**To: spacecraft design team. Subject: kick-off, broadband demonstrator satellite**

Our research group wants to test internet links from medium orbit and needs one internet communications satellite for its own experiments. We build one in the year and do not plan a series.

**Mission**
- Circular polar orbit, 8,000 km high, with eclipses of up to 45 minutes. The launcher delivers us there; station keeping is not asked.
- Receive near 30 GHz and transmit near 18 GHz, covering a region at least 2,500 km across at once.
- 28 V bus, 250 W mean load all round the orbit. The array gives at least 500 W at the bus when new and square to the Sun.
- Half a turn about the Earth-facing axis within 3 minutes, with any one attitude actuator failed.
- Equipment mounts stay between −20 and +50 °C, also with the payload off.
- The body walls shield the equipment like at least 4 mm of aluminium.

**Launch**
- At most 190 kg, within 1,350 × 1,350 × 900 mm when folded.
- Loads of 7 g along the launch axis and 3 g across it; first frequency above 35 Hz, a launcher rule.
- The launcher uses a 15-inch clamp band. Its flying half bolts to us with 24 screws, 1/4-28 UNF, on a 381 mm circle.
- Once armed, at least two independent breaks keep the satellite dead until it separates.

**On the ground**
- Our crane lifts with four M8 eyes from above, on a spreader.
- With the body closed, every internal connector must be reachable without taking off a wall that carries electronics boxes.

We have machining, sheet-metal, welding, composite, printing and electronics shops and a clean hall. Outside suppliers offer castings, forgings, mouldings, coatings, textiles and space-rated equipment.

The designer's answer:

Axes: x is the launch axis and the direction in which the cells face, y runs along the wings, and the payload looks down −z.

**What the orbit and the launcher ask**

1. **Loads.** At 190 kg, 7 g is 190 × 7 × 9.81 = 13.0 kN along x, and 3 g is 5.6 kN across. With the mass centre near mid-body, 458 mm from the rear deck's outer face, the side load puts 2.6 kN m into that deck.

2. **Energy.** An eclipse takes 250 W × 0.75 h = 188 Wh. Eight lithium-ion cells in series hold 8 × 3.6 V × 21 Ah = 605 Wh, so each eclipse uses 31%.

**Catching sunlight while facing the Earth**

3. **Two wings of two panels.** There are 32 strings of 0.6 A, which give 19.2 A × 28.8 V = 553 W. They cover four panels of 850 × 800 mm, 2.7 m² in all. Cells on the 0.41 m² front deck would give about 80 W. One long panel a side would be 1,700 mm long and break the envelope.

4. **No wing drive.** The body turns about its Earth axis to follow the Sun. In the worst orbit, with the Sun overhead at noon, the mean is (1 + cos 26°)/π = 0.60 of full power, about 330 W. That exceeds 250 W when new, so I leave out rotating joints and slip rings. The price is a smaller margin as the cells age.

5. **Radiators on the ±y walls.** This turning keeps the Sun near the x–z plane, so these walls see little of it. Their mirror tiles cover 714 × 36.5 × 35.5 mm = 0.93 m². At 20 °C and an emissivity of 0.8 they shed about 310 W. Eight heat pipes spread the heat. Twelve 15 W heaters, each with a prime and a redundant element, hold the walls when the payload is off.

**A stiff box on a small ring**

6. **Frame and sandwich panels.** A frame of 6061 bars, 868 × 488 × 820 mm, carries panels with two 2 mm skins on a 20 mm core. Plain 4 mm sheet would shield as well, but the sandwich is (24³ − 20³)/4³ = 91 times stiffer for the same skin.

7. **A deeper rear deck.** The whole body rocks on this deck. A second core of 30 mm and a third skin of 4 mm raise its bending stiffness about nine times and still leave 3 mm to the shelf. A third skin of 2 mm would give six times, and soft joints could then bring the body under 35 Hz.

8. **Separation ring.** It is turned from 7075, with an 8 mm web, and is 72 mm high. With the 20 mm clamp-band flange the parting face lies 92 mm from the deck. Its 24 M5 foot screws stand on a 430 mm circle. The worst one carries 13,000/24 + 4 × 2,560/(24 × 0.43) = 1.5 kN, or 108 MPa before any prying at the foot.

**Folding and letting go**

9. **Fold order.** The panels fold back to back, 90° at the root and 180° in the middle, with the outer panel next to the radiator. If the middle opened first, the outer panel's edge would cross its 58 mm gap in about 4°. A tip pin in a fixed keeper therefore holds the middle shut until the root is 74° open, and frees it at 85°.

10. **Hinge torque.** Each hinge has a spring of 16 turns of 2 mm wire, at 0.15 N m/rad. Open, a root hinge keeps 0.50 N m and a middle one 0.26 N m. The latch rubs with about 6 N × 0.2 × 11 mm = 0.013 N m. Cold cables add an unknown share, so they cross each line along its axis and only twist. Their torque still has to be measured cold before release, against the 2 × 0.26 = 0.52 N m of a middle line. Dampers slow the wing. A tapered pin then wedges into the tongue and removes the play. Latching is taken as 20 N m on a root line and 7 N m on a middle one.

11. **One hold-down a wing.** More nuts would each have to let go before the wing could open. One M6 rod at 6 kN clamps both panels at their centres. A wing of about 9 kg pulls with 260 N at 3 g, and 45° cones take its 600 N of shear at 7 g. The nut has two firing circuits, but it remains a single mechanism.

**Turning the body**

12. **Four reaction wheels on a pyramid.** A stainless flywheel stores 1.4 N m s at 5,000 rpm, driven directly at 0.05 N m. If one wheel fails, the pair that still balances gives 2 × 0.05 × cos 55° = 0.057 N m and 1.6 N m s about the Earth axis. With an estimated 45 kg m² that is 0.036 rad/s, and half a turn takes about 2 minutes. The 1.24 kg rotor presses with 85 N at 7 g on a bearing pair preloaded to 130 N. Three magnetic torque rods unload the wheels.

**Radio and electronics**

13. **Horns instead of a dish.** A 500 mm dish at 18 GHz gives 70 × 16.7/500 = 2.3°, a spot of some 330 km. By the same rule, horns with 50 and 30 mm mouths give 23° in their bands, or some 3,400 km on the ground; their steep flares widen the beam further, toward 28°. Each is screwed straight to its filter.

14. **Milled trays for boards and battery.** Their walls are 6 mm and their floors 4 mm, which adds shielding.

15. **Breaks in the power line.** With the arming plug in, separation switches still hold open the battery's main switch and two series transistors on every power board. That leaves three breaks.

16. **Harness.** Trunks run under three cable rails and under the shelf. Plugs have six keys, so that neighbours of unlike duty on one tray cannot be swapped. The top deck lifts off on service loops, and two hatches in the bottom deck open the lower bay.

**Making one satellite**
- No piece repays a mould or a die.
- Frame bars: sawn, then drilled and reamed in jigs. One pattern serves every corner.
- Skins, corner plates, hatches and tray lids: laser-cut flat. Wheel pyramid, trusses and monitor stand: also bent, from 5052.
- Ring, wheel lids, shafts and flywheels, bushes, horns and antenna heads: turned, so their main shapes are round.
- Trays, wheel bases, hinge leaves and root brackets: milled, with inside radii for the cutter. Leaf dowel holes are reamed together with their bar or bracket, and the pieces stay a pair.
- Blanket covers: formed from faced cloth over bought quilts.
- Bought: cells, honeycomb, heat pipes, release nuts, motors, bearings, dampers, sensors, radios, microwave units, connectors and the clamp-band flange.

**Assembly and service**
1. Bond the panels; dowel and bolt the frame.
2. Build the wheels on their pyramid and slide in the shelf.
3. Fit the bottom, front and rear decks, then the ring.
4. Equip the side walls lying flat, and bolt them on.
5. Mate the harness from above and through the hatches; close hatches and top deck; screw the lifting blocks down on their corner plates.
6. Fit blankets, the two outside rods, antennas and outside sensors.
7. Fit the wings, align the root lines, then add the dampers.
8. Test the opening on a weight-relief rig, renew the crush pads, reset the nuts, fold and preload.

**Check against the brief**
- One a year: met, with simple jigs.
- Mass, 190 kg: not shown yet, as the 166 kg budget lacks the screens. Cables and adhesive may bring about 172 kg, which leaves 190 − 172 = 18 kg for the screens asked for below; work out their mass, then weigh it all.
- Folded size: met, about 1,190 × 1,190 × 784 mm, over whips and hold-down caps.
- 7 g and 3 g: to be tested, above all the hold of the ring's foot-screw inserts in the rear deck.
- 35 Hz: to be tested. With a third skin of 2 mm on the rear deck the estimate is 35 to 36 Hz, and soft joints could bring 33. To mend that takes (35/33)² = 1.125 times the stiffness, or 1.125 × 172/165 = 1.17 times if the estimate left out cables and adhesive. The 4 mm skin makes the deck 1.48 times as stiff in bending. If half of the body's give, soft joints included, lies there, the whole becomes 1/(0.5 + 0.5/1.48) = 1.19 times as stiff, which just suffices; a smaller share could miss, and the launcher can refuse us over it. This is the thinnest margin: it ends at 165 × 1.19/1.125 = 174.5 kg, so 2.5 kg of screens use it up. The frequency must be worked out with joints and screens before release; if it falls short, the third skin has to be thicker.
- 500 W: met by calculation, 553 W.
- 250 W and 45-minute eclipse: met when new, with 330 W mean and 31% discharge. Ageing may take at most 1 − 250/330 = 24%. How soon radiation does that isn't worked out, and the brief names no life: we have to ask for it, and size the array to it.
- Half turn in 3 minutes: met by estimate, about 2 minutes.
- −20 to +50 °C: to be tested in vacuum.
- Coverage and frequency bands: to be tested; over 3,000 km expected.
- Shielding, 4 mm: met over the panels, but missed at openings. Beside the lifting blocks the top deck's cut corners leave one 2 mm skin, so a 2 mm aluminium plate lies under each block, which makes 2 + 2 = 4 mm. Trays and wheel housings cover our own boards, but 4 mm screens must stand between the openings and the bought boxes that they expose. The screens' sizes have to be worked out, with a way round for the air that leaves by the rear deck's vent, and they cost mass and perhaps some reach to the plugs.
- Clamp-band joint: met, 24 threads on 381 mm.
- Two breaks: met, three.
- M8 lifting: met, four threads. Each eye bears 190/4 = 48 kg, and an M8 eye is rated for 140 kg.
- Connector access: to be tested by hand. Top deck and hatches open both bays, but some plugs lie over 400 mm inside a hatch. Any that a hand can't mate needs a larger hatch or another place.
- There is no propulsion, so the orbit cannot be corrected.

The model that follows doesn't have the screens yet. I won't release it for building until they are in: the brief's shielding hangs on them.

design.py (build123d, millimetres) builds the pieces and their assembly, and ends with product, the parts list, where each made piece names the folder of its shop programs. Its other words: bodies: what moves as one, the first standing still; joins: how the copies of a body hold; joints: a tree, each at 0 in the pose drawn; stops: copies that meet at the end of a range; springs: their two ends; cables: drawn only; order: each copy with the way it comes from, and how far; show: about six seconds of the product at work; stands: false if it is held, hung or bolted down; yearly: how many are made in a year; spec: the ratings, loads, sizes and flows of such a product; drives: what moves each axis; balances: it walks, flies, swims or balances; tolerances: datums, sizes and fits that matter, by piece. Part 1 of 5:

FILE: design.py
"""Skif-D broadband demonstrator satellite, wings open.

x is normal to the front deck and the solar cells, y runs along the wings, z along the hinge lines.
Heights are counted from the wings' centre line, which stands LIFT above the lowest antenna tip.
"""

import functools
import math
import random
from collections import defaultdict, namedtuple

from build123d import *


LIFT = 716

# Frame: 6061 bars, bolted and dowelled
FRAME_L, FRAME_W, FRAME_H = 868, 488, 820
MID_X, MID_Z = -468, -13
POST, BAR_W, BAR_H = 25, 20, 30
FRONT_X, REAR_X = MID_X + FRAME_L / 2, MID_X - FRAME_L / 2
TOP_Z, BOTTOM_Z = MID_Z + FRAME_H / 2, MID_Z - FRAME_H / 2
LONG_L, CROSS_L = FRAME_L - 2 * POST, FRAME_W - 2 * POST
BAR_X, BAR_Y, BAR_Z = (FRAME_L - BAR_W) / 2, (FRAME_W - BAR_W) / 2, (FRAME_H - BAR_H) / 2
POST_X, POST_Y = (FRAME_L - POST) / 2, (FRAME_W - POST) / 2
SHELF_BAR_Z = 25  # the release nuts' plugs pass under these bars
END_OFFSET = 7  # screw and dowel, either side of a bar's middle
LONG_SIDE_HOLES, LONG_DECK_HOLES = (-345, -140, 140, 345), (-310, -110, 110, 310)
CROSS_END_HOLES, CROSS_DECK_HOLES = (-130, 130), (-70, 70)
# Launch is taken as 7 g along x and 3 g across: the posts' screws stand close where the ring's load comes in
POST_SIDE_HOLES, POST_END_HOLES = (-220, -100, 100, 220), (-300, -190, -130, -70, 70, 130, 190, 300)
LIFT_SPAN = 52  # a lifting block's screws, from the corner along each bar
LIFT_BLOCK_W, LIFT_BLOCK_H = 18, 28
CORNER_TIP = 10  # a corner plate's sharp tips are cut off, over the bars
CABLE_RAIL_L, CABLE_RAIL_W, CABLE_RAIL_H, CABLE_RAILS = FRAME_L - 2 * BAR_W, 12, 16, (-90, 0, 90)  # between the upper cross bars, flush with their tops
CABLE_RAIL_Z = (BAR_H - CABLE_RAIL_H) / 2

# Body panels: honeycomb between two skins that give the 4 mm of shielding which the orbit asks
SKIN, CORE, SKIN_BREAK = 2, 20, 0.3
PANEL = CORE + 2 * SKIN
INSERT_D, INSERT_WAIST, INSERT_FLANGE = 12, 9, 4
M5_CLEAR, M4_CLEAR, M3_CLEAR, M5_SINK = 5.5, 4.5, 3.4, 11.2
DECK_PLAY = 1  # at each edge of a panel that faces another
SIDE_L, SIDE_TOP = FRAME_L + 2 * PANEL, 434
SIDE_Y = FRAME_W / 2 + PANEL
DECK_TOP = TOP_Z + PANEL
TOP_CUT = 102
BOTTOM_L, BOTTOM_W, BOTTOM_CUT = 916, 620, 88
HATCH_L, HATCH_W, HATCH_R, HATCH_LAP, HATCH_T, HATCH_X = 220, 280, 10, 20, 4, 210  # two in the bottom deck, under its blanket
# A second core and skin deepen the rear deck between the posts, behind the ring, so that the body doesn't rock on it
BACKING_CORE, BACKING_SKIN, BACKING_W, BACKING_LOW, BACKING_HIGH = 30, 4, CROSS_L - 2 * DECK_PLAY, -236, 300
BACKING, BACKING_NOTCH = BACKING_CORE + BACKING_SKIN, (155, 205)  # the notches leave room for fingers at the Sun sensors' plugs
SHELF_FRONT, SHELF_REAR, SHELF_W = FRONT_X - POST - 2, REAR_X + BACKING + 3, FRAME_W - 2
SHELF_Z = SHELF_BAR_Z + BAR_H / 2
PIPE_L, PIPE_W, PIPE_ROWS = 780, 10, (215, 140, -175, -225)  # heat pipes
# With the payload off, tiles and decks shed 292 W at -10 C, where the thermostats hold the walls. Units, Earth and wings give 155 to 195 W
# and the heaters the rest, 138 W at most of 180 on each circuit: 225 W from the bus in all. An eclipse costs under 1 K.
HEATER_L, HEATER_W, HEATER_T, HEATER_Z = 100, 40, 0.3, -70
HEATER_ROW, HEATER_LEADS, CIRCUITS = (-300, -180, -60, 60, 180, 300), {"black": 5, "red": 13}, {"prime": -1, "redundant": 1}
JUNCTION, HEATER_JUNCTION, ROD_JUNCTION, EARTH_LEAD = (24, 36, 10), 380, 330, 30  # a panel's own leads end in sockets on it
PORT, SMALL_PORT, WALL_PORT = 12, 8, 16.1  # for two grommets, and for a socket that is potted through a panel
GROMMET_WALL, GROMMET_LIP = 1.5, 1.5

# Mirror tiles on the radiators, above and below the black band
TILE_X, TILE_Z, TILE_GAP, TILE_T = 39, 38, 2.5, 0.3
TILE_COUNT, TILE_ROWS_UP, TILE_ROWS_DOWN, TILE_MID_X, BAND = 21, 8, 9, -471, 68

# Blankets: a multilayer quilt on hook-and-loop pads, in a crinkled cover of polyimide cloth faced with aluminised film
BLANKET_T, BLANKET_H, BLANKET_EDGE, BLANKET_DRAFT, BLANKET_VENT = 1.2, 9, 2, 0.4, 0.3  # the air leaves under the rim
QUILT_T, PAD_L, PAD_W, PAD_T, PAD_EDGE, PAD_COUNT = 3, 50, 25, 3, 35, (4, 6)
CRINKLE, CRINKLE_STEP, CRINKLE_SLOPE = (-2, 3), (55, 85), (1.5, 3.5)
CREASE_W, CREASE_H = 34, 11
CREASES = {  # from end to end
    "front": [(-60, 415, -35, 300), (-40, 355, 25, 230), (-60, 335, -160, 175), (-115, 205, -215, 85), (-10, 238, 258, 180), (85, 305, 258, 245), (5, 140, -255, -15),
              (10, 112, 175, 182), (220, 195, 125, -50), (165, 35, 245, -185), (130, 150, -15, -45), (0, -22, -165, -45), (-125, -25, -255, -135), (25, -66, 145, -74),
              (35, -88, -165, -230), (-145, -230, -215, -380), (120, -112, -10, -200), (62, -175, 35, -360), (5, -205, -35, -375), (-255, 300, -155, 195)],
    "top": [(-235, 208, -10, 163), (-235, 142, -85, 95), (-35, 170, 25, 50), (42, 120, 22, -25), (135, 215, 55, 65), (-155, 360, -220, 225), (-5, 435, -90, 325),
            (-235, -40, -130, 12), (-230, -102, -90, -83), (-235, -188, -90, -118), (0, -182, -170, -325), (-165, -305, -100, -430), (215, -10, 160, -125),
            (-10, -275, 205, -350), (-205, -215, -30, -195), (20, -35, 80, -115)],
}
END_BLANKET_W, END_BLANKET_H, END_BLANKET_Z, END_BLANKET_CUT = 534, 850, 9, 8  # corners tucked in
TOP_BLANKET_L, TOP_BLANKET_W, TOP_BLANKET_CUT = 906, FRAME_W - 2, 118
BORDER_T, BORDER_PLAY = 2, 1  # the black strips and band on each radiator
SPACER_D, SPACER_H = 10, 16

# Wings
WING_L, WING_W, WING_GAP = 850, 800, 26
WING_SKIN, WING_CORE, WING_SKIN_BREAK = 0.5, 15, 0.15  # the edges' break leaves a land of 0.2
WING_T = WING_CORE + 2 * WING_SKIN
ROOT_Y = 354  # root hinge lines
HINGE_PITCH, HINGE_SHIFT = 634, 36  # the root pair lies low by HINGE_SHIFT, the middle pair high
EDGE = WING_GAP / 2  # from a hinge line to the panel's edge
BACK = 12  # from a hinge line to the panels' backs
HINGE_X = -WING_T - BACK
LINK = WING_L + WING_GAP
END_BAR_W, LOBE_L, LOBE_W, RAIL_WALL = 8, 29, 40, 1
LEAF_HOLES = [(EDGE + u, z) for u in (8, 21) for z in (-10, 10)]
# Two dowels set each leaf within 0.06 degrees of its line; the pin's play in its bushes allows 0.24.
# Their holes are reamed through the leaf and its end bar or bracket together, and the two stay a pair
LEAF_DOWELS, LEAF_DOWEL_D, LEAF_DOWEL_L, LEAF_DOWEL_IN = [(EDGE + 14.5, z) for z in (-15, 15)], 3, 20, 5
CAP_D, CAP_T, CAP_IN = 42, 3, 9
CELL_COLUMNS, CELL_ROWS, CELL_U, CELL_Z = 17, 8, 45, 86.5
CELL_GAP, CELL_CROP, CELL_T = 0.8, 4, 0.4
TUBE_D, TUBE_WALL, TUBE_L, PLUG_RIM, PLUG_BORE = 20, 1, 559, 2, 6.1
SNUBBER_D, SNUBBER_PAD, SNUBBER_U, SNUBBER_Z = 14, 3, 340, 240
SNUBBER_SQUEEZE, SNUBBER_FOOT_D, SNUBBER_FOOT_T = 0.5, 26, 4  # the foot spreads the load over the thin skin
# A pin at the wing's tip, and the keeper round the root line that holds it
TIP_PIN_D, TIP_PIN_L, TIP_ARM_W, TIP_FOOT, TIP_PITCH = 4, 30, 8, (12, 28), 18
KEEPER_R, KEEPER_BORE_R, KEEPER_T, KEEPER_Z, KEEPER_LIP = 16, 11, 12, 23, 3
KEEPER_STEM, KEEPER_TOE, KEEPER_HOLES = (-8, 4), -50, (-24, -42)
FEED_HOLES = [(s * CELL_COLUMNS * CELL_U / 2, -368) for s in (-1, 1)]  # lead the strings' ends to the panel's back

# Hinge, in its own frame: X outward along the wing, Y toward the cell side, Z along the pin
FORK_W, FORK_GAP, FORK_MID, FORK_BACK, LEAF_END, LEAF_T = 68, 56.2, -7, -5.5, 40, 6
FORK_TOP, FORK_SHELF, FORK_WALL_Z, FORK_FILLET = FORK_MID + FORK_W / 2, 3, 8.3, 3
CHEEK_X, STOP_Y, STOP_HEAD, THIN_NUT_H = 9, 9, 1.65, 1.5
CAM_R, CAM_W, CAM_Z, NECK_R = 11, 10, 13, 2.6
PIN_D, PIN_PLAY, PIN_L, CLIP_Z, CLIP_T = 6, 0.05, FORK_W + 18, FORK_W / 2 + 0.1, 0.7
PIN_GROOVE_D, PIN_GROOVE_W = 5, 0.8  # for DIN 6799 clips
BUSH_D, BUSH_L, BUSH_FLANGE = 8, 4, 12
HINGE_FLOAT = 2  # either way: a wing 100 K off the body's temperature asks 1.5. Thrust washers take it up in one hinge of each line
COIL_R, COIL_WIRE, COIL_TURNS, COIL_PITCH, COIL_TOP, COIL_LEG = 10, 2, 16, 2.2, 3.5, 28
COIL_BOTTOM = COIL_TOP - COIL_TURNS * COIL_PITCH
ROOT_PRELOAD, MIDDLE_PRELOAD = 190, 100  # degrees wound tighter than free: 0.5 and 0.26 N m a hinge when open, 0.74 N m and 1010 MPa folded
DRUM_D, DRUM_BORE, DRUM_L, WASHER_BORE = 15, 5.9, 39.8, 6.2  # the drum grips the pin
LATCH_D, LATCH_NOSE, LATCH_IN, LATCH_LIFT, LATCH_SEAT = 6, 5, 3, 4, 34
LATCH_TAPER, NOTCH_FLOOR, NOTCH_R = 8, 6.5, 1.6  # degrees a side, under the angle of friction
LATCH_BODY, LATCH_STEM, LATCH_PLAY = (12, 22), 50, 0.05
KNOB_D, KNOB_T, KNOB_H, KNOB_GAP = 22, 4, 7, 0.5  # the gap lets the nose go home
PEG_D, PEG_L, PEG_R = 2, 8, 7.5
SWITCH_X, SWITCH_Z, SWITCH_PITCH = -34.75, 1.7, 6.5
DAMPER_D, DAMPER_H, DAMPER_EAR, DAMPER_FINGER = 20, 16, (-22, 2), (20, 9)  # the root latches after 3.5 s, the middle after 10 s
BRACKET_W, BRACKET_FOOT, FOOT_T, BRACKET_R = 38, 54, 6, 5.5
FLUTE_L, FLUTE_W, FLUTE_DEPTH, FLUTE_U, FLUTE_PITCH = 36, 13, 4, 59, 17  # two pockets leave three ribs on the bracket's face
BRACKET_HOLES = [(x, z) for x in (-27, -47) for z in (-11, 11)]

# Hold-down, one a wing, through the bosses in the panels' centres
HOLD_X = HINGE_X - EDGE - WING_L / 2
HOLD_D, HOLD_HOLE, HOLD_PROUD, HOLD_BORE, HOLD_SEAT, HOLD_SEAT_DEPTH = 26, 26.2, 7, 13, 21, 27
HOLD_RIM_D, HOLD_RIM, DOUBLER_T, DOUBLER_GAP = 32, 3, 1, 2  # a bush's flange lies on the plate that fills the bare patch
CORE_RING_D, POTTING, BUSH_NUT_D, BUSH_NUT_H, SPANNER_HOLE = 64, 0.5, 38, 6, 2.5  # the ring loads the core with 0.24 MPa at 10 g, of 0.55
SEAT_CONE, SEAT_GAP, BACK_CONE_D = 3, 0.5, 21  # cups and cones of 45 degrees a side carry the launch's shear, and cannot wedge
HOLD_POST_H = ROOT_Y + HINGE_X - HOLD_RIM - SEAT_GAP - SIDE_Y
HOLD_POST_D, HOLD_FLANGE, HOLD_CIRCLE, HOLD_POST_TOP = 42, 66, 54, 5
NUT_D, NUT_H, NUT_FLANGE, NUT_PORT = 32, 32, 3, 22  # the port passes the nut's plug
KICK_D, KICK_BORE, KICK_ROOM, KICK_COLLAR, KICK_STROKE, KICK_TRAVEL = 15, 11, 21, 2, 3, 3.5
KICK_SPRING_D, KICK_WIRE, KICK_FREE = 19.5, 1.8, 23  # 58 to 41 N push the wing off its post
BALL_WASHER_T, ROD_L, CRUSH_T, KEY_HOLE, CATCHER_H, CATCHER_IN, CATCHER_BORE = 3, 75, 3, 6.5, 3, 5.5, 15.5
CATCHER_THREAD, CATCHER_NECK, CATCHER_RELIEF, CATCHER_PINS = 22, 20.6, 1.5, 17
CUP_D, CUP_H, CUP_FLOOR, CUP_FLANGE, CUP_HEAD, ROD_HOLE = 15, 8, 2, 1.5, 10.5, 6.4
EXTRACTOR_D, EXTRACTOR_WIRE, EXTRACTOR_FREE, ROD_STROKE = 18.8, 1.4, 25, 10  # 33 N draw the rod out of the nut, in which it lay 8 deep

# Reaction wheels on their pyramid
WHEEL_D, WHEEL_BORE, WHEEL_H, WHEEL_FLAT, WHEEL_FLOOR = 150, 128, 56, 74, 4
WHEEL_CIRCLE, HUB_D, STATOR_Z, WHEEL_SOCKET_Z = 139, 58, 17, 20
WHEEL_BOARD_CIRCLE, WHEEL_BOARD_Z, WHEEL_BOARD_D, WHEEL_BOARD_BORE = 93, 10, 122, 62
WHEEL_INLET, WHEEL_OUTLET = (0, 52), (-39, 0)  # the board's two headers
WHEEL_DRIVER, DRIVER_PAD = (-32, -31), (18, 18)  # the motor's driver, and the thermal pad under it
LID_T, LID_SPIGOT, LID_BOSS_D, LID_BOSS_H, LID_SHOULDER, LID_BORE = 4, 7, 46, 24, 2, 22
COVER_T, COVER_BORE, COVER_CIRCLE, COVER_CORD, COVER_GROOVE_D, COVER_GROOVE_W = 4, 17, 36, 1.5, 23.6, 2  # over the bearing pair
SHAFT_CAP_D, SHAFT_CAP_T, SHAFT_SHORT = 14, 3, 0.3
BEARING_BORE, BEARING_D, BEARING_W, WAVE_H, WAVE_T, WAVE_SQUEEZE = 10, 26, 8, 1.4, 0.3, 0.2
PAIR_Z, PAIR_W = WHEEL_H + LID_SHOULDER, 2 * BEARING_W
COVER_SPIGOT = LID_BOSS_H - LID_SHOULDER - PAIR_W
MOTOR_D, MOTOR_STACK, MOTOR_GAP_D, MOTOR_GAP, MOTOR_BORE, MOTOR_COIL = 50, 8, 35, 0.6, 26, 4
FLYWHEEL_D, FLYWHEEL_RIM, FLYWHEEL_H, FLYWHEEL_WEB, FLYWHEEL_HUB, FLYWHEEL_BORE, FLYWHEEL_Z = 122, 13, 22, 4, 9, 16, 44
TRIM_HOLES, TRIM_DEPTH, TRIM_L = 12, 7, 5
STATOR_SEAT, WHEEL_POST_D = MOTOR_D + 0.05, 8
JOURNAL_D = BEARING_BORE + 0.004  # k5; the seats are H7. The pair is clamped in the lid; the lower bearing floats on the wave spring
SHAFT_ROTOR_D, SHAFT_COLLAR_D, SHAFT_PILOT_D, FLYWHEEL_CIRCLE = MOTOR_BORE - 0.03, 30, FLYWHEEL_BORE - 0.02, 23
PYRAMID_T, PYRAMID_R, PYRAMID_ANGLE = 4, 5, 55
PYRAMID_TOP, PYRAMID_SLOPE, PYRAMID_FOOT, PYRAMID_ARM_W, PYRAMID_FOOT_W = 84, 162, 34, 150, 190
PYRAMID_TOE, PYRAMID_HOLE = 18, 86
GYRO_W, GYRO_H, GYRO_PITCH = 120, 85, 96

# Electronics in stacked trays whose walls shield them
Stack = namedtuple("Stack", "length width height lid posts board sockets")
POWER = Stack(300, 220, 35, 5, [(x, y) for x in (-110, 0, 110) for y in (-68, 68)], (234, 150), (-80, -33, 33, 80))
COMPUTER = Stack(240, 180, 35, 5, [(x, y) for x in (-78, 78) for y in (-48, 48)], (170, 110), (-45, 45))
INTERFACE = COMPUTER._replace(posts=[(x, y) for x in (-50, 50) for y in (-66, 52)], board=(204, 144), sockets=(-75, -25, 25, 75))
BATTERY = Stack(250, 240, 53, 0, [], None, (-80, -52, -24, 24, 52, 80))
BATTERY_COVER = BATTERY._replace(sockets=())
# Sockets and plugs come in six keys. Neighbours share one only where they have the same pins and duty, as prime and redundant.
# Power boards 1 and 2 feed the units; 3 and 4 are the prime and the redundant feed of releases and heaters.
KEYS = {"power": ["ABCN", "ABCN", "ADEN", "ADEN"], "computer": ["AN", "AN", "BCDE"], "battery": "AAAABN"}
TRAY_WALL, TRAY_FLOOR, TRAY_BOSS, TRAY_R, TRAY_POST_D, TRAY_POST_Z, TRAY_VENT = 6, 4, 8, 8.5, 10, 9, 3
SOCKET_Z, SOCKET_THREAD, SOCKET_D, SOCKET_FLANGE = 24, 16, 20, 2
PLUG_L, PLUG_RING, PLUG_ENTRY, PLUG_FLOOR, ANGLE_PLUG_TAIL = 34, 12, 12, 26, (16, 7)
BOARD_T, HEADER_IN = 1.6, 8
DIODE_ROW, DIODE_PITCH, DIODE_PAD = (-72.5, 44), 17, (70, 20)  # the middle of a power board's four array diodes, and the thermal pad under them
STUD_L, STUD_IN = 170, 17  # the power unit is higher than a screw is long
LI_L, LI_W, LI_H, LI_TERMINAL, LI_PITCH, LI_X, LI_Y, LINK_T = 90, 35, 88, 4, 36, 50, -18, 1.5
END_PLATE_L, END_PLATE_T, TIE_D, TIE_EDGE, TIE_L = 212, 8, 8, 14, 5 * LI_PITCH - LI_W
BATTERY_FOOT, BMS, BMS_Y = 4, (170, 32, 10), 84
FUSE_PITCH, FUSE_BLADE = 30, 0.8  # MIDI bolt-down fuse
BRANCH_FUSE, BRANCH_FUSE_Y = (8, 10, 14), 93
LID_SCREW_Y, LID_DOWEL_X, LID_DOWEL_IN = 56, 40, 7  # the battery cover's own screws and dowels
LINER_T, LINER_PLAY, LINK_W, BOOT_WALL, BOOT_ROOM, BOOT_SLOT = 0.5, 0.3, 14, 0.8, 8.5, 4.5

# Bought units: length, width, height
AMPLIFIER, RECEIVER, RADIO, DOSIMETER = (260, 150, 65), (220, 150, 60), (110, 160, 70), (150, 130, 85)
UNIT_FLANGE, UNIT_EDGE, UNIT_SOCKET_Z = 6, 8, 32
TRACKER_W, TRACKER_HOLE, TRACKER_D, TRACKER_L, TRACKER_TILT, TRACKER_PORT = 120, 50, 68, 170, 15, 104
TRACKER_Y, TRACKER_Z, TRACKER_SHIFT = 135, -300, 12  # both look outward, away from the ring; the shift centres the baffle's cone in the port
FILTER_D, FILTER_H, FILTER_CIRCLE, FILTER_RECESS = 90, 90, 76, 2
HORN_D, HORN_FOOT, HORN_CIRCLE, HORN_PLAY, HORN_PORT = 54, 14, 44, 0.03, 56
WR42, WR28 = (10.668, 4.318), (7.112, 3.556)  # standard waveguide bores
Horn = namedtuple("Horn", "throat mouth flare height")
TRANSMIT_HORN, RECEIVE_HORN = Horn(12, 50, 35, 48), Horn(7.5, 30, 22, 34)  # 18 and 30 GHz, beams about 28 degrees wide

# Separation ring: 381 mm bolt circle, 24 x 1/4-28 UNF, for the flying half of a 15-inch clamp-band system
RING_D, RING_WEB, RING_FOOT_D, RING_BORE, RING_H = 418, 8, 444, 364, 72
RING_CIRCLE, RING_BOLTS, RING_THREAD, RING_FLANGE, RING_FOOT_CIRCLE = 381, 24, 6.35, 10, 430
BAND_D, BAND_H, BAND_SEAT, BAND_LIP_D, BAND_LIP_T, BAND_ANGLE = 410, 20, 8, 424, 5, 15  # it parts 92 from the deck, beyond all that stands there
SEPARATION_ANGLES, SEPARATION_THREAD, SEPARATION_BODY, SEPARATION_PORTS = [7.5 + 60 * k for k in range(6)], 10, 24, 150  # opposite switches lie in parallel
PLUNGER_PROUD, PLUNGER_TRAVEL = 3, 4
ARMING_Z, GROUND_Y = -300, 50  # arming plug and ground socket lie outside the ring, where a hand reaches them on the launcher
VENT = (0, -80, 70)  # in the rear deck's skins; the open core screens it

# Magnetic torque rods
ROD_D, ROD_WALL, ROD_TUBE_L, ROD_CORE_D, ROD_SPIGOT, ROD_TIP = 22, 1.5, 222, 12, 8, 3
ROD_HEAD_R, ROD_RIB_R, ROD_RIBS, ROD_HEAD_L, ROD_HEAD_BORE = 15, 19, ((18, 26), (40, 46)), 54, 8
ROD_RECESS_D, ROD_RECESS_L = 16, 6  # for the coil's leads
ROD_CLAMPS, CLAMP_D, CLAMP_T, CLAMP_AXIS, CLAMP_HOLE, ROD_PORT = (85, 211), 29, 11, 20, 21, 294

# Antennas and sensors outside
MAST_D, MAST_L, MAST_X, MAST_Y, MAST_TILT, MAST_HOLE = 38, 92, -163, 275, 27, 12
HEAD_R, HEAD_RIM_R, HEAD_GROOVE_R, HEAD_GROOVE, HEAD_SEAT, HEAD_H = 22, 31, 26, (32, 40), 24, 54
CONE_D, CONE_H, CONE_SPIGOT = 26, 20, 10
WHIP_D, WHIP_L, WHIP_TIP = 3, 143, (5.5, 2.2)
FEED_Z, SPIGOT_L, SPIGOT_SEAT, WHIP_FOOT = 36, 8, 9, 20
JACK_THREAD, JACK_SHOULDER, JACK_BARREL, COAX_PLUG_L = 6, 6, (4.9, 4), 12  # SSMA, 10-36 UNS
HOOK_LEGS, HOOK_ANGLE, HOOK_R, HOOK_TILT, HOOK_Z = (198, 116), 130, 6, 29, -400
WHIP_BASE_W, WHIP_BASE_T, WHIP_BASE_DROP, WHIP_BASE_RISE = 34, 26, 30, 20
TRUSS_Y, TRUSS_Z, TRUSS_W, TRUSS_T, TRUSS_R, TRUSS_TOE = -150, -367, 52, 2, 2.5, 5.5
TRUSS_CHEEK = [(0, 39), (12, 39), (92, -55), (92, -79), (48, -79), (12, -41), (0, -41)]
TRUSS_WINDOWS = [[(13, 28), (13, -26), (40, -4)], [(18, -32), (44, -10), (80, -52), (41, -56)]]
TRUSS_HOLES, TRUSS_FEET = [(60, -68), (84, -68)], [(14, 26), (14, -26)]
MONITOR_W, MONITOR_H, MONITOR_T, MONITOR_SEAT, MONITOR_Z = 96, 52, 26, 24, 436
STAND_W, STAND_T, STAND_R, STAND_OUT, STAND_UP, STAND_DOWN, STAND_Z = 90, 3, 4, 44, 44, 36, 403
STAND_HOLE = 32

LOW, HERE = (Align.CENTER, Align.CENTER, Align.MIN), [Location()]
PITCH = {2: 0.4, 3: 0.5, 4: 0.7, 5: 0.8, 6: 1, 6.35: 0.907, 8: 1.25, 10: 1, 16: 1, 22: 1, 26: 1}
UP, DOWN = (0, 0, 1), (0, 0, -1)


def corners(length, width):
    return [(x * length / 2, y * width / 2) for x in (-1, 1) for y in (-1, 1)]


def around(circle, count, start=0):
    return [polar(circle / 2, start + k * 360 / count) for k in range(count)]


def polar(radius, angle):
    return radius * math.cos(math.radians(angle)), radius * math.sin(math.radians(angle))


def octagon(length, width, cut, x=0):
    a, b = length / 2, width / 2
    return [(x + u, v) for u, v in ((a, cut - b), (a, b - cut), (a - cut, b), (cut - a, b), (-a, b - cut), (-a, cut - b), (cut - a, -b), (a - cut, -b))]


def oblong(x0, x1, y0, y1):
    return [(x0, y0), (x1, y0), (x1, y1), (x0, y1)]


# Holes are listed once; a piece's function cuts them, and its program drills them.
Bore = namedtuple("Bore", "at along d depth how through sink")


def drilled(at, along, d, depth, through=True, sink=0):
    return Bore(at, along, d, depth, "drill", through, sink)


def tapped(at, along, d, depth, through=False):
    return Bore(at, along, d, depth, "tap", through, 0)


def reamed(at, along, d, depth, through=False, sink=0):
    return Bore(at, along, d, depth, "ream", through, sink)


def pilot(bore):
    """Diameter and depth of the drill that opens a hole."""
    if bore.how == "tap":
        return round(bore.d - PITCH[bore.d], 1), bore.depth + 1.6 * PITCH[bore.d]
    return bore.d - 0.2 * (bore.how == "ream"), bore.depth


def cutters(bores):
    """What the holes take away; blind ones end in the drill's point."""
    solids = []
    for bore in bores:
        (d, depth), r = pilot(bore), bore.d / 2
        mouth = [(bore.sink / 2, -0.5), (bore.sink / 2, 0), (r, bore.sink / 2 - r)] if bore.sink else [(r, -0.5)]
        end = [(0, bore.depth)] if bore.through else [(d / 2, bore.depth), (d / 2, depth), (0, depth + 0.3 * d)]
        outline = dict.fromkeys([(0, -0.5), *mouth, (r, bore.depth), *end])
        section = Face(Wire.make_polygon([(x, 0, z) for x, z in outline]))
        solids.append(Plane(bore.at, z_dir=bore.along) * Solid.revolve(section, 360, Axis.Z))
    return solids


def half(*points):
    """The half section of a round piece from (radius, z) corners; a third number chamfers that corner."""
    with BuildSketch(Plane.XZ) as section:
        Polygon(*[p[:2] for p in points], align=None)
        for r, z, size in [p for p in points if len(p) == 3]:
            chamfer(section.vertices().sort_by_distance((r, z, 0))[0], size)
    return section.sketch


def ring(outer, inner, height, z=0):
    with BuildPart() as part:
        revolve(half((inner / 2, z), (outer / 2, z), (outer / 2, z + height), (inner / 2, z + height)))
    return part.part


def plate(outline, holes, thickness, hatches=()):
    """A flat piece on z = 0 from its corners, its (x, y, diameter) holes and the middles of its hatches."""
    with BuildPart() as part:
        with BuildSketch():
            Polygon(*outline, align=None)
            for d in sorted({hole[2] for hole in holes}):
                with Locations(*[hole[:2] for hole in holes if hole[2] == d]):
                    Circle(d / 2, mode=Mode.SUBTRACT)
            for middle in hatches:
                with Locations(middle):
                    RectangleRounded(HATCH_L, HATCH_W, HATCH_R, mode=Mode.SUBTRACT)
        extrude(amount=thickness, dir=UP)
    return part.part


def sized(points, d):
    return [(*p, d) for p in points]


# ---------------------------------------------------------------- Frame

def long_bar_bores():
    return [
        *[tapped((x, -BAR_W / 2, 0), (0, 1, 0), 5, BAR_W, True) for x in LONG_SIDE_HOLES],
        *[tapped((x, 0, BAR_H / 2), DOWN, 5, 15) for x in (*LONG_DECK_HOLES, LIFT_SPAN - BAR_X, BAR_X - LIFT_SPAN)],
        *[tapped((s * LONG_L / 2, 0, END_OFFSET), (-s, 0, 0), 6, 18) for s in (-1, 1)],
        *[reamed((s * LONG_L / 2, 0, -END_OFFSET), (-s, 0, 0), 4, 7, sink=4.8) for s in (-1, 1)],
    ]


def cross_bar_bores():
    return [
        *[tapped((x, -BAR_W / 2, 0), (0, 1, 0), 5, BAR_W, True) for x in CROSS_END_HOLES],
        *[tapped((x, 0, BAR_H / 2), DOWN, 5, 15) for x in (*CROSS_DECK_HOLES, LIFT_SPAN - BAR_Y, BAR_Y - LIFT_SPAN)],
        *[tapped((s * CROSS_L / 2, 0, -END_OFFSET), (-s, 0, 0), 6, 18) for s in (-1, 1)],
        *[reamed((s * CROSS_L / 2, 0, END_OFFSET), (-s, 0, 0), 4, 7, sink=4.8) for s in (-1, 1)],
        *[drilled((x, s * BAR_W / 2, CABLE_RAIL_Z), (0, -s, 0), M5_CLEAR, BAR_W / 2, sink=M5_SINK) for x in CABLE_RAILS for s in (-1, 1)],
    ]


def post_bores():
    """+X faces the end deck and +Y the radiator; the pattern is the same upside down, so one post fits all corners."""
    face, line = POST / 2, (POST - BAR_W) / 2
    long_bars, cross_bars = [(s, s * z) for s in (-1, 1) for z in (BAR_Z, SHELF_BAR_Z - MID_Z)], [(s, s * BAR_Z) for s in (-1, 1)]
    return [
        *[drilled((face, line, z + s * END_OFFSET), (-1, 0, 0), 6.6, POST, sink=13.6) for s, z in long_bars],
        *[reamed((-face, line, z - s * END_OFFSET), (1, 0, 0), 4, 6, sink=4.8) for s, z in long_bars],
        *[drilled((line, face, z - s * END_OFFSET), (0, -1, 0), 6.6, POST, sink=13.6) for s, z in cross_bars],
        *[reamed((line, -face, z + s * END_OFFSET), (0, 1, 0), 4, 6, sink=4.8) for s, z in cross_bars],
        *[tapped((face, 0, z), (-1, 0, 0), 5, 15) for z in POST_END_HOLES],
        *[tapped((0, face, z), (0, -1, 0), 5, 15) for z in POST_SIDE_HOLES],
    ]


def bar(length, width, height, bores):
    with BuildPart() as part:
        Box(length, width, height)
        add(cutters(bores), mode=Mode.SUBTRACT)
    return part.part


def make_post():
    return bar(POST, POST, FRAME_H, post_bores())


def make_long_bar():
    return bar(LONG_L, BAR_W, BAR_H, long_bar_bores())


def make_cross_bar():
    return bar(CROSS_L, BAR_W, BAR_H, cross_bar_bores())


def cable_rail_bores():
    return [*[tapped((s * CABLE_RAIL_L / 2, 0, 0), (-s, 0, 0), 5, 17) for s in (-1, 1)], *[tapped((x, 0, CABLE_RAIL_H / 2), DOWN, 5, CABLE_RAIL_H, True) for x in LONG_DECK_HOLES]]


def make_cable_rail():
    """The upper trunk and its branches are tied to three, so that the top deck lifts off. The deck's screws leave spans of 220, over 400 Hz with the cables."""
    return bar(CABLE_RAIL_L, CABLE_RAIL_W, CABLE_RAIL_H, cable_rail_bores())


LIFT_PITCH, LIFT_SEAT, LIFT_COUNTERBORE = LIFT_SPAN * math.sqrt(2), 9, 10


def lifting_block_bores():
    return [tapped((0, 0, LIFT_BLOCK_H), DOWN, 8, 16), *[drilled((s * LIFT_PITCH / 2, 0, LIFT_BLOCK_H), DOWN, M5_CLEAR, LIFT_BLOCK_H) for s in (-1, 1)]]


def make_lifting_block():
    """Ties a corner of the frame, and takes an M8 lifting eye."""
    with BuildPart() as part:
        with BuildSketch():
            SlotCenterToCenter(LIFT_PITCH, LIFT_BLOCK_W)
        extrude(amount=LIFT_BLOCK_H)
        with Locations(*[(s * LIFT_PITCH / 2, 0, LIFT_SEAT) for s in (-1, 1)]):
            Cylinder(LIFT_COUNTERBORE / 2, LIFT_BLOCK_H, align=LOW, mode=Mode.SUBTRACT)
        add(cutters(lifting_block_bores()), mode=Mode.SUBTRACT)
    return part.part


def make_corner_plate():
    """Lies under a lifting block, where the top deck's cut corner leaves only the ceiling skin; the two shield like 4 mm."""
    leg, line = TOP_CUT - DECK_PLAY - CORNER_TIP, BAR_W / 2 - DECK_PLAY
    outline = [(0, 0), (-leg, 0), (-leg, -CORNER_TIP), (-CORNER_TIP, -leg), (0, -leg)]
    return plate(outline, sized([(-LIFT_SPAN - line, -line), (-line, -LIFT_SPAN - line)], M5_CLEAR), SKIN)


# ---------------------------------------------------------------- What is bolted where

Panel = namedtuple("Panel", "plane outside outline")
SIDE_OUTLINE = oblong(MID_X - SIDE_L / 2, MID_X + SIDE_L / 2, BOTTOM_Z + DECK_PLAY, SIDE_TOP)
DECK_L, DECK_W = FRAME_L - 2 * DECK_PLAY, FRAME_W - 2 * DECK_PLAY
END_OUTLINE = oblong(-DECK_W / 2, DECK_W / 2, BOTTOM_Z + DECK_PLAY, DECK_TOP)
BACKING_SIDE = [(BACKING_W / 2, BACKING_LOW), (BACKING_W / 2, BACKING_NOTCH[1]), BACKING_NOTCH, (BACKING_NOTCH[0], BACKING_HIGH)]
BACKING_OUTLINE = [*BACKING_SIDE, *[(-y, z) for y, z in BACKING_SIDE[::-1]]]
PANELS = {
    "near": Panel(Plane((0, PANEL / 2 - SIDE_Y, LIFT), (1, 0, 0), (0, -1, 0)), 1, SIDE_OUTLINE),
    "far": Panel(Plane((0, SIDE_Y - PANEL / 2, LIFT), (1, 0, 0), (0, -1, 0)), -1, SIDE_OUTLINE),
    "front": Panel(Plane((FRONT_X + PANEL / 2, 0, LIFT), (0, 1, 0), (1, 0, 0)), 1, END_OUTLINE),
    "rear": Panel(Plane((REAR_X - PANEL / 2, 0, LIFT), (0, 1, 0), (1, 0, 0)), -1, END_OUTLINE),
    "top": Panel(Plane.XY.offset(LIFT + TOP_Z + PANEL / 2), 1, octagon(DECK_L, DECK_W, TOP_CUT, MID_X)),
    "bottom": Panel(Plane.XY.offset(LIFT + BOTTOM_Z - PANEL / 2), -1, octagon(BOTTOM_L, BOTTOM_W, BOTTOM_CUT, MID_X)),
    "shelf": Panel(Plane.XY.offset(LIFT + SHELF_Z + PANEL / 2), 1, oblong(SHELF_REAR, SHELF_FRONT, -SHELF_W / 2, SHELF_W / 2)),
}
SIDES = {"near": -1, "far": 1}
OUT, IN = 1, -1


def seat(panel, face, a=0, b=0, turn=0):
    """A place on a panel's outer or inner face, with z pointing away from it."""
    side = PANELS[panel].outside * face
    return PANELS[panel].plane.location * Pos(a, b, side * PANEL / 2) * Rot(0, 90 - 90 * side, 0) * Rot(0, 0, turn)


def stack_holes(stack):
    a, b = stack.length / 2 - TRAY_BOSS, stack.width / 2 - TRAY_BOSS
    return [(x, y) for x in (-a, 0, a) for y in (-b, 0, b) if x or y]


def unit_holes(size):
    return corners(size[0] - 2 * UNIT_EDGE, size[1] - 2 * UNIT_EDGE)


def pyramid_path():
    """Corners of the pyramid's outer face along one arm, as (radius, z): top edge, foot of the slope, toe."""
    run, rise = polar(PYRAMID_SLOPE, PYRAMID_ANGLE)
    return [(PYRAMID_TOP, rise + PYRAMID_T), (PYRAMID_TOP + run, PYRAMID_T), (PYRAMID_TOP + run + PYRAMID_FOOT, PYRAMID_T)]


PYRAMID_FOOT_R = pyramid_path()[2][0] - PYRAMID_TOE / 2
PYRAMID_HOLES = [p for s in (-1, 1) for t in (-1, 1) for p in ((s * PYRAMID_FOOT_R, t * PYRAMID_HOLE), (t * PYRAMID_HOLE, s * PYRAMID_FOOT_R))]
ROD_HOLES = [(x, s * CLAMP_HOLE) for x in ROD_CLAMPS for s in (-1, 1)]
ROOT_Z = [s * HINGE_PITCH / 2 - HINGE_SHIFT for s in (-1, 1)]
MIDDLE_Z = [s * HINGE_PITCH / 2 + HINGE_SHIFT for s in (-1, 1)]
SUN_HOLES, SUN_PORT = [(0, 0), (-20, 0)], (-46, 0)
HATCHES = {"bottom": [(MID_X + s * HATCH_X, 0) for s in (-1, 1)]}
HATCH_HOLES = [(x * (HATCH_L + HATCH_LAP) / 2, y * (HATCH_W + HATCH_LAP) / 2) for x in (-1, 0, 1) for y in (-1, 0, 1) if x or y]

# A mount's holes take threaded inserts, or plain ones if its screws come through from the other face.
# Raised mounts stand on spacers, over the blanket.
Mount = namedtuple("Mount", "panel face a b turn holes ports raised through", defaults=([], False, False))
MOUNTS = {
    "power": Mount("near", IN, -715, 190, 0, stack_holes(POWER)),
    "battery": Mount("near", IN, -210, 190, 0, stack_holes(BATTERY)),
    "computer": Mount("far", IN, -735, 190, 0, stack_holes(COMPUTER)),
    **{f"radio {k}": Mount("far", IN, x, 175, 0, unit_holes(RADIO)) for k, x in enumerate((-280, -150))},
    **{f"amplifier {k}": Mount("near", IN, MID_X + x, -200, 0, unit_holes(AMPLIFIER)) for k, x in enumerate((-180, 180))},
    **{f"receiver {k}": Mount("far", IN, MID_X + x, -200, 0, unit_holes(RECEIVER)) for k, x in enumerate((-180, 180))},
    **{f"{side} root {k}": Mount(side, OUT, 0, z, 0, [(-s * x, dz) for x, dz in BRACKET_HOLES]) for side, s in SIDES.items() for k, z in enumerate(ROOT_Z)},
    **{f"{side} hold": Mount(side, OUT, HOLD_X, 0, 0, around(HOLD_CIRCLE, 4, 45), [(0, 0, NUT_PORT)]) for side in SIDES},
    **{f"{side} keeper": Mount(side, OUT, HINGE_X, KEEPER_Z, 0, [(-s * x, 0) for x in KEEPER_HOLES]) for side, s in SIDES.items()},
    "pyramid": Mount("shelf", OUT, MID_X, 0, 0, PYRAMID_HOLES),
    "dosimeter": Mount("front", IN, -50, -230, 0, unit_holes(DOSIMETER)),
    "rod z": Mount("front", IN, 140, -365, 90, ROD_HOLES, raised=True),
    "rod y": Mount("top", OUT, -739, -132, 90, ROD_HOLES, [(ROD_PORT, 0, WALL_PORT)], True),
    "rod x": Mount("top", OUT, -470, 115, 0, ROD_HOLES, [(ROD_PORT, 0, WALL_PORT)], True),
    "truss": Mount("front", OUT, TRUSS_Y, TRUSS_Z, 0, [(s * x, y) for s in (-1, 1) for x, y in TRUSS_FEET], [(0, 0, WALL_PORT)], True),
    "hook": Mount("front", OUT, 0, HOOK_Z, 0, [(-9, 0), (9, 0)], [(0, 52, PORT)], True),
    "ring": Mount("rear", OUT, 0, 0, 0, around(RING_FOOT_CIRCLE, RING_BOLTS, 180 / RING_BOLTS), [(*polar(SEPARATION_PORTS, a), WALL_PORT) for a in SEPARATION_ANGLES]),
    "arming": Mount("rear", OUT, 0, ARMING_Z, 0, [], [(y, 0, WALL_PORT) for y in (0, GROUND_Y)]),
    "monitor": Mount("rear", OUT, 0, STAND_Z, 0, [(-STAND_HOLE, 0), (STAND_HOLE, 0)], [(0, -52, WALL_PORT)], True),
    **{f"sun {k}": Mount("rear", OUT, s * 232, 237, 90 + 90 * s, SUN_HOLES, [(*SUN_PORT, WALL_PORT)], True) for k, s in enumerate((-1, 1))},
    # These two look the way that the cells face, from under the front edge
    **{f"sun {k}": Mount("bottom", OUT, -76, s * 190, 180, SUN_HOLES, [(*SUN_PORT, WALL_PORT)], True) for k, s in enumerate((-1, 1), 2)},
    **{f"hatch {k}": Mount("bottom", OUT, *middle, 0, HATCH_HOLES) for k, middle in enumerate(HATCHES["bottom"])},
    **{f"tracker {k}": Mount("rear", IN, s * TRACKER_Y, TRACKER_Z, 90 - 90 * s, corners(2 * TRACKER_HOLE, 2 * TRACKER_HOLE), [(0, 0, TRACKER_PORT)]) for k, s in enumerate((-1, 1))},
    **{name: Mount("bottom", IN, MID_X, s * 80, 0, around(FILTER_CIRCLE, 4, 45), [(0, 0, HORN_PORT)]) for name, s in (("transmit", -1), ("receive", 1))},
    **{f"{side} mast": Mount("bottom", IN, MAST_X, s * MAST_Y, 45 * s, around(2 * MAST_HOLE, 8)[1::6], through=True) for side, s in SIDES.items()},
}
WING_PORT = (-110, -20)
MAST_PORTS = [(MAST_X - 45, s * 200, PORT) for s in (-1, 1)]
SHELF_PORT = (-125, 0, 90)
PORTS = {"near": [(*WING_PORT, WALL_PORT)], "far": [(*WING_PORT, WALL_PORT)], "bottom": MAST_PORTS, "shelf": [SHELF_PORT]}
GROMMETS = {PORT: "Grommet", SHELF_PORT[2]: "Shelf grommet"}
SIDE_SCREWS = [*[(MID_X + x, z) for x in LONG_SIDE_HOLES for z in (MID_Z - BAR_Z, SHELF_BAR_Z, MID_Z + BAR_Z)], *[(MID_X + s * POST_X, MID_Z + z) for s in (-1, 1) for z in POST_SIDE_HOLES]]
END_SCREWS = [*[(y, MID_Z + s * BAR_Z) for y in CROSS_END_HOLES for s in (-1, 1)], *[(s * POST_Y, MID_Z + z) for s in (-1, 1) for z in POST_END_HOLES]]
SHELF_SCREWS = [(MID_X + x, s * BAR_Y) for x in LONG_DECK_HOLES for s in (-1, 1)]
DECK_SCREWS = [*SHELF_SCREWS, *[(MID_X + s * BAR_X, y) for y in CROSS_DECK_HOLES for s in (-1, 1)]]
TOP_SCREWS = [*DECK_SCREWS, *[(MID_X + x, y) for x in LONG_DECK_HOLES for y in CABLE_RAILS]]
FRAME_SCREWS = {"near": SIDE_SCREWS, "far": SIDE_SCREWS, "front": END_SCREWS, "rear": END_SCREWS, "top": TOP_SCREWS, "bottom": DECK_SCREWS, "shelf": SHELF_SCREWS}
LIFT_SCREWS = [p for s, t in corners(2, 2) for p in ((MID_X + s * (BAR_X - LIFT_SPAN), t * BAR_Y), (MID_X + s * BAR_X, t * (BAR_Y - LIFT_SPAN)))]


def mount(name):
    return seat(*MOUNTS[name][:5])


def seen(place, points, origin):
    """Points (x, y, ...) given at a place, as they lie in another frame."""
    moved = [(origin.inverse() * place * Pos(*p[:2])).position for p in points]
    return [(round(v.X, 3), round(v.Y, 3), *p[2:]) for v, p in zip(moved, points)]


def fixings(panel, wanted=lambda m: True):
    return [p for name, m in MOUNTS.items() if m.panel == panel and wanted(m) for p in seen(mount(name), m.holes, PANELS[panel].plane.location)]


def ports(panel):
    return PORTS.get(panel, []) + [p for name, m in MOUNTS.items() if m.panel == panel for p in seen(mount(name), m.ports, PANELS[panel].plane.location)]


def backing_ports():
    return seen(mount("ring"), MOUNTS["ring"].ports, PANELS["rear"].plane.location)



def skin(panel, wanted=lambda m: True, vents=()):
    return plate(PANELS[panel].outline, [*sized(FRAME_SCREWS[panel] + fixings(panel, wanted), M5_CLEAR), *ports(panel), *vents], SKIN, HATCHES.get(panel, ()))


def make_radiator_skin():
    return skin("near", lambda m: m.face == OUT)


def make_near_skin():
    return skin("near", lambda m: m.face == IN)


def make_far_skin():
    return skin("far", lambda m: m.face == IN)


def make_front_skin():
    return skin("front")


def make_rear_skin():
    return skin("rear", vents=[VENT])


def make_backing_skin():
    return plate(BACKING_OUTLINE, [*backing_ports(), VENT], BACKING_SKIN)


def make_backing_core():
    return plate(BACKING_OUTLINE, backing_ports(), BACKING_CORE)


def make_top_skin():
    return skin("top")


def make_bottom_skin():
    return skin("bottom")


def make_shelf_skin():
    return skin("shelf")


def make_ceiling_skin():
    """The top deck's inner skin runs on into the corners, under the lifting blocks."""
    return plate(oblong(MID_X - DECK_L / 2, MID_X + DECK_L / 2, -DECK_W / 2, DECK_W / 2), sized(TOP_SCREWS + LIFT_SCREWS, M5_CLEAR) + ports("top"), SKIN)


def make_core(panel):
    with BuildPart() as part:
        add(plate(PANELS[panel].outline, sized(FRAME_SCREWS[panel] + fixings(panel), INSERT_D + 0.1) + ports(panel), CORE, HATCHES.get(panel, ())))
        if panel in SIDES:
            with Locations(*[(MID_X, z) for z in PIPE_ROWS]):
                Box(PIPE_L + 1, PIPE_W + 0.1, CORE, align=LOW, mode=Mode.SUBTRACT)
    return part.part


def hatch_outline():
    with BuildSketch() as outline:
        RectangleRounded(HATCH_L + 2 * HATCH_LAP, HATCH_W + 2 * HATCH_LAP, HATCH_R)
    return outline.sketch


def hatch_bores():
    return [drilled((*p, HATCH_T), DOWN, M5_CLEAR, HATCH_T, sink=M5_SINK) for p in HATCH_HOLES]


def make_hatch():
    """Hand and spanner reach the lower bay's plugs and coaxial joints through the opening that it covers."""
    with BuildPart() as part:
        extrude(hatch_outline(), HATCH_T)
        add(cutters(hatch_bores()), mode=Mode.SUBTRACT)
    return part.part

def insert(bore):
    """A spool that is bonded between the skins; the potting keys into its waist."""
    r, waist = INSERT_D / 2, INSERT_WAIST / 2
    with BuildPart() as part:
        revolve(half((bore / 2, 0), (r, 0, 0.3), (r, INSERT_FLANGE), (waist, INSERT_FLANGE), (waist, CORE - INSERT_FLANGE), (r, CORE - INSERT_FLANGE), (r, CORE, 0.3), (bore / 2, CORE)))
    return part.part


def make_threaded_insert():
    return insert(5)


def make_plain_insert():
    return insert(M5_CLEAR)


def make_spacer():
    with BuildPart() as part:
        revolve(half((M5_CLEAR / 2, 0), (SPACER_D / 2, 0, 0.3), (SPACER_D / 2, SPACER_H, 0.3), (M5_CLEAR / 2, SPACER_H)))
    return part.part


def make_grommet(hole, length=PANEL):
    """Lines a cable hole through both skins and the core."""
    r, bore = hole / 2, hole / 2 - GROMMET_WALL
    with BuildPart() as part:
        revolve(half((bore, -length, 0.5), (r, -length, 0.5), (r, 0), (r + GROMMET_LIP, 0), (r + GROMMET_LIP, GROMMET_LIP), (bore, GROMMET_LIP, 0.8)))
    return part.part


def make_heat_pipe():
    with BuildPart() as part:
        Box(PIPE_L, PIPE_W, CORE, align=LOW)
    return part.part


def make_film_heater():
    with BuildPart() as part:
        Box(HEATER_L, HEATER_W, HEATER_T, align=LOW)
    return part.part


def make_tile_row():
    with BuildPart() as part:
        with BuildSketch():
            with GridLocations(TILE_X, 0, TILE_COUNT, 1):
                Rectangle(TILE_X - TILE_GAP, TILE_Z - TILE_GAP)
            Rectangle(TILE_X * (TILE_COUNT - 1), 1)  # the conductive tape that earths the tiles
        extrude(amount=TILE_T)
    return part.part


def make_separation_ring():
    web = RING_D / 2 - RING_WEB
    with BuildPart() as part:
        revolve(half((web, 0, 0.5), (RING_FOOT_D / 2, 0, 0.5), (RING_FOOT_D / 2, FOOT_T), (RING_D / 2, FOOT_T), (RING_D / 2, RING_H, 0.5),
                     (RING_BORE / 2, RING_H, 0.5), (RING_BORE / 2, RING_H - RING_FLANGE), (web, RING_H - RING_FLANGE)))
        add(cutters(ring_bores()), mode=Mode.SUBTRACT)
    return part.part


def ring_bores():
    return [
        *[tapped((*p, RING_H), DOWN, RING_THREAD, RING_FLANGE, True) for p in around(RING_CIRCLE, RING_BOLTS)],
        *[tapped((*polar(RING_CIRCLE / 2, a), RING_H), DOWN, SEPARATION_THREAD, RING_FLANGE, True) for a in SEPARATION_ANGLES],
        *[drilled((*p, 0), UP, M5_CLEAR, FOOT_T) for p in MOUNTS["ring"].holes],
    ]


def make_band_flange():
    """Flies with the satellite. The band that grips its lip, the release and the push-off springs stay on the launcher's half."""
    r, lip, back = BAND_D / 2, BAND_LIP_D / 2, BAND_H - BAND_LIP_T
    with BuildPart() as part:
        revolve(half((RING_BORE / 2, 0, 0.5), (r, 0, 0.5), (r, back - (lip - r) * math.tan(math.radians(BAND_ANGLE))), (lip, back), (lip, BAND_H, 0.5), (RING_BORE / 2, BAND_H, 0.5)))
        with Locations((0, 0, BAND_H)):
            with PolarLocations(RING_CIRCLE / 2, RING_BOLTS):
                CounterBoreHole(3.4, 5.25, BAND_H - BAND_SEAT)
            with Locations(*[polar(RING_CIRCLE / 2, a) for a in SEPARATION_ANGLES]):
                Hole(4.5)
    return part.part


PARTING = RING_FLANGE + BAND_H  # from a separation switch's shoulder to the face that parts


def make_separation_switch():
    """Screwed into the ring from within; its nose ends just under the face that parts."""
    screw, nose, collar = SEPARATION_THREAD / 2, PARTING - 2, PARTING - 8
    with BuildPart() as part:
        revolve(half((0, -SEPARATION_BODY), (9, -SEPARATION_BODY, 1), (9, 0), (screw, 0), (screw, RING_FLANGE, 0.5), (4, RING_FLANGE), (4, nose, 0.5), (2.55, nose),
                     (2.55, collar), (3.05, collar), (3.05, collar - 3 - PLUNGER_TRAVEL), (0, collar - 3 - PLUNGER_TRAVEL)))
    return part.part


def make_separation_plunger():
    """The launcher's half holds it in until the two part."""
    collar = PARTING - 8
    with BuildPart() as part:
        revolve(half((0, collar - 3), (3, collar - 3), (3, collar), (2.5, collar), (2.5, PARTING + PLUNGER_PROUD, 1), (0, PARTING + PLUNGER_PROUD)))
    return part.part


# ---------------------------------------------------------------- Blankets

Blanket = namedtuple("Blanket", "a b turn width length cut pattern")
BLANKETS = {
    "front": Blanket(0, END_BLANKET_Z, 0, END_BLANKET_W, END_BLANKET_H, END_BLANKET_CUT, "front"),
    "rear": Blanket(0, END_BLANKET_Z, 0, END_BLANKET_W, END_BLANKET_H, END_BLANKET_CUT, "front"),
    "top": Blanket(MID_X, 0, 90, TOP_BLANKET_W, TOP_BLANKET_L, TOP_BLANKET_CUT, "top"),
    "bottom": Blanket(MID_X, 0, 90, 2 * MAST_Y - MAST_D - 8, BOTTOM_L - 2, BOTTOM_CUT / 2, "bottom"),  # between the masts
}


def blanket_seat(panel):
    return seat(panel, OUT, *BLANKETS[panel][:3])


def lattice(panel, inset):
    """An uneven net of triangles over a blanket's plan, or over a plan that lies inset within it."""
    size, dice = BLANKETS[panel], random.Random(BLANKETS[panel].pattern)
    a, b, cut = size.width / 2 - inset, size.length / 2 - inset, size.cut - 0.6 * inset
    columns, bays = round(size.width / CRINKLE_STEP[0]), round((size.length - 2 * size.cut) / CRINKLE_STEP[1])
    rows = [(a, (b - cut) * (2 * k / bays - 1)) for k in range(bays + 1)]
    rows = [(a - cut, -b), *rows, (a - cut, b)]
    plan, facets, last = {}, [], len(rows) - 1
    for j, (width, y) in enumerate(rows):
        for i in range(columns + 1):
            inner = 0 < i < columns and 0 < j < last
            room = min(y - rows[j - 1][1], rows[j + 1][1] - y) if inner else 0
            plan[i, j] = width * ((2 * i + dice.uniform(-0.55, 0.55) * inner) / columns - 1), y + dice.uniform(-0.3, 0.3) * room
    for i, j in [(i, j) for i in range(columns) for j in range(last)]:
        p, q, r, s = (i, j), (i + 1, j), (i + 1, j + 1), (i, j + 1)
        rising = (i == 0) == (j == 0) if i in (0, columns - 1) and j in (0, last - 1) else dice.random() < 0.75
        facets += [(p, q, r), (p, r, s)] if rising else [(p, q, s), (q, r, s)]
    return plan, facets


@functools.cache
def crinkle_heights(panel):
    """Random heights at which no facet lies flat, and none so steep that the sheet would thin."""
    (plan, facets), dice = lattice(panel, 0), random.Random(BLANKETS[panel].pattern)
    heights, (columns, last) = dict.fromkeys(plan, 0), max(plan)

    def misfit(corner, height):
        heights[corner], total = height, 0
        for facet in beside[corner]:
            (ux, uy, uz), (vx, vy, vz) = [(plan[c][0] - plan[facet[0]][0], plan[c][1] - plan[facet[0]][1], heights[c] - heights[facet[0]]) for c in facet[1:]]
            slope = math.degrees(math.atan2(math.hypot(uy * vz - uz * vy, uz * vx - ux * vz), ux * vy - uy * vx))
            total += max(CRINKLE_SLOPE[0] - slope, slope - CRINKLE_SLOPE[1], 0) ** 2
        return total

    beside = {(i, j): [facet for facet in facets if (i, j) in facet] for i, j in plan if 0 < i < columns and 0 < j < last}
    for corner in [*beside] * 20:
        heights[corner] = min([*[dice.uniform(*CRINKLE) for _ in range(8)], heights[corner]], key=lambda height: misfit(corner, height))
    return heights


def crinkled(panel, inset=0, below=0):
    """The room under a blanket's outer face, or under a face that lies inset within it, down to below its rim."""
    top, edge = BLANKET_H - inset, BLANKET_EDGE - 0.6 * inset
    (plan, triangles), (outline, _) = lattice(panel, inset + edge), lattice(panel, inset)
    grid = {corner: Vector(*plan[corner], top + height) for corner, height in crinkle_heights(panel).items()}
    facets, (columns, last) = [[grid[corner] for corner in triangle] for triangle in triangles], max(plan)
    sides = [[(i, 0) for i in range(columns + 1)], [(columns - i, last) for i in range(columns + 1)]]
    for i, way in ((columns, 1), (0, -1)):
        sides += [[(i, j) for j in range(j0, j1 + 1)][::way] for j0, j1 in ((0, 1), (1, last - 1), (last - 1, last))]
    flare = BLANKET_DRAFT * (top - edge + below) / (BLANKET_H - BLANKET_EDGE)
    shoulder = {side[0]: Vector(*outline[side[0]], top - edge) for side in sides}
    foot = {corner: Vector(v.X + math.copysign(flare, v.X), v.Y + math.copysign(flare, v.Y), -below) for corner, v in shoulder.items()}
    for side in sides:
        p, q = side[0], side[-1]
        facets += [(*[grid[corner] for corner in side[::-1]], shoulder[p], shoulder[q]), (shoulder[q], shoulder[p], foot[p], foot[q])]
    facets.append(sorted(foot.values(), key=lambda v: -math.atan2(v.Y, v.X)))
    with BuildPart() as room:
        add(Solid(Shell([Face(Wire.make_polygon(corners)) for corners in facets])).fix())
        for ends in CREASES.get(panel, []):
            add(crease(*ends, top + CRINKLE[0] - 0.5))
        add([Pos(x, y, -below) * Solid.make_cylinder(d / 2 + inset, below + BLANKET_H + CREASE_H) for x, y, d in blanket_holes(panel)], mode=Mode.SUBTRACT)
    return room.part


def crease(x0, y0, x1, y1, z):
    """A fold that rises to its middle and runs out at both ends."""
    start, end = Vector(x0, y0, z), Vector(x1, y1, z)
    middle, aside = (start + end) / 2, (end - start).normalized().cross(Vector(UP)) * CREASE_W / 2
    return Solid.make_loft([Wire.make_polygon([start, middle + aside, end, middle - aside]), Vertex(*middle + (0, 0, CREASE_H))], ruled=True)


def blanket_holes(panel):
    origin, holes = blanket_seat(panel), []
    for name, m in MOUNTS.items():
        if m.panel == panel:
            cut = [(0, 0, RING_FOOT_D + 6)] if name == "ring" else sized(m.holes, SPACER_D + 2) * (m.raised and m.face == OUT) + m.ports
            holes += seen(mount(name), [(x, y, d + 10 * (d == WALL_PORT)) for x, y, d in cut], origin)
    return holes + seen(PANELS[panel].plane.location, PORTS.get(panel, []), origin)


def make_quilt(panel):
    size = BLANKETS[panel]
    width, length = size.width - 2 * BLANKET_T, size.length - 2 * BLANKET_T
    outline = octagon(width, length, size.cut - 0.6 * BLANKET_T)
    return plate(outline, [(x, y, d + 2 * BLANKET_T) for x, y, d in blanket_holes(panel)], QUILT_T)
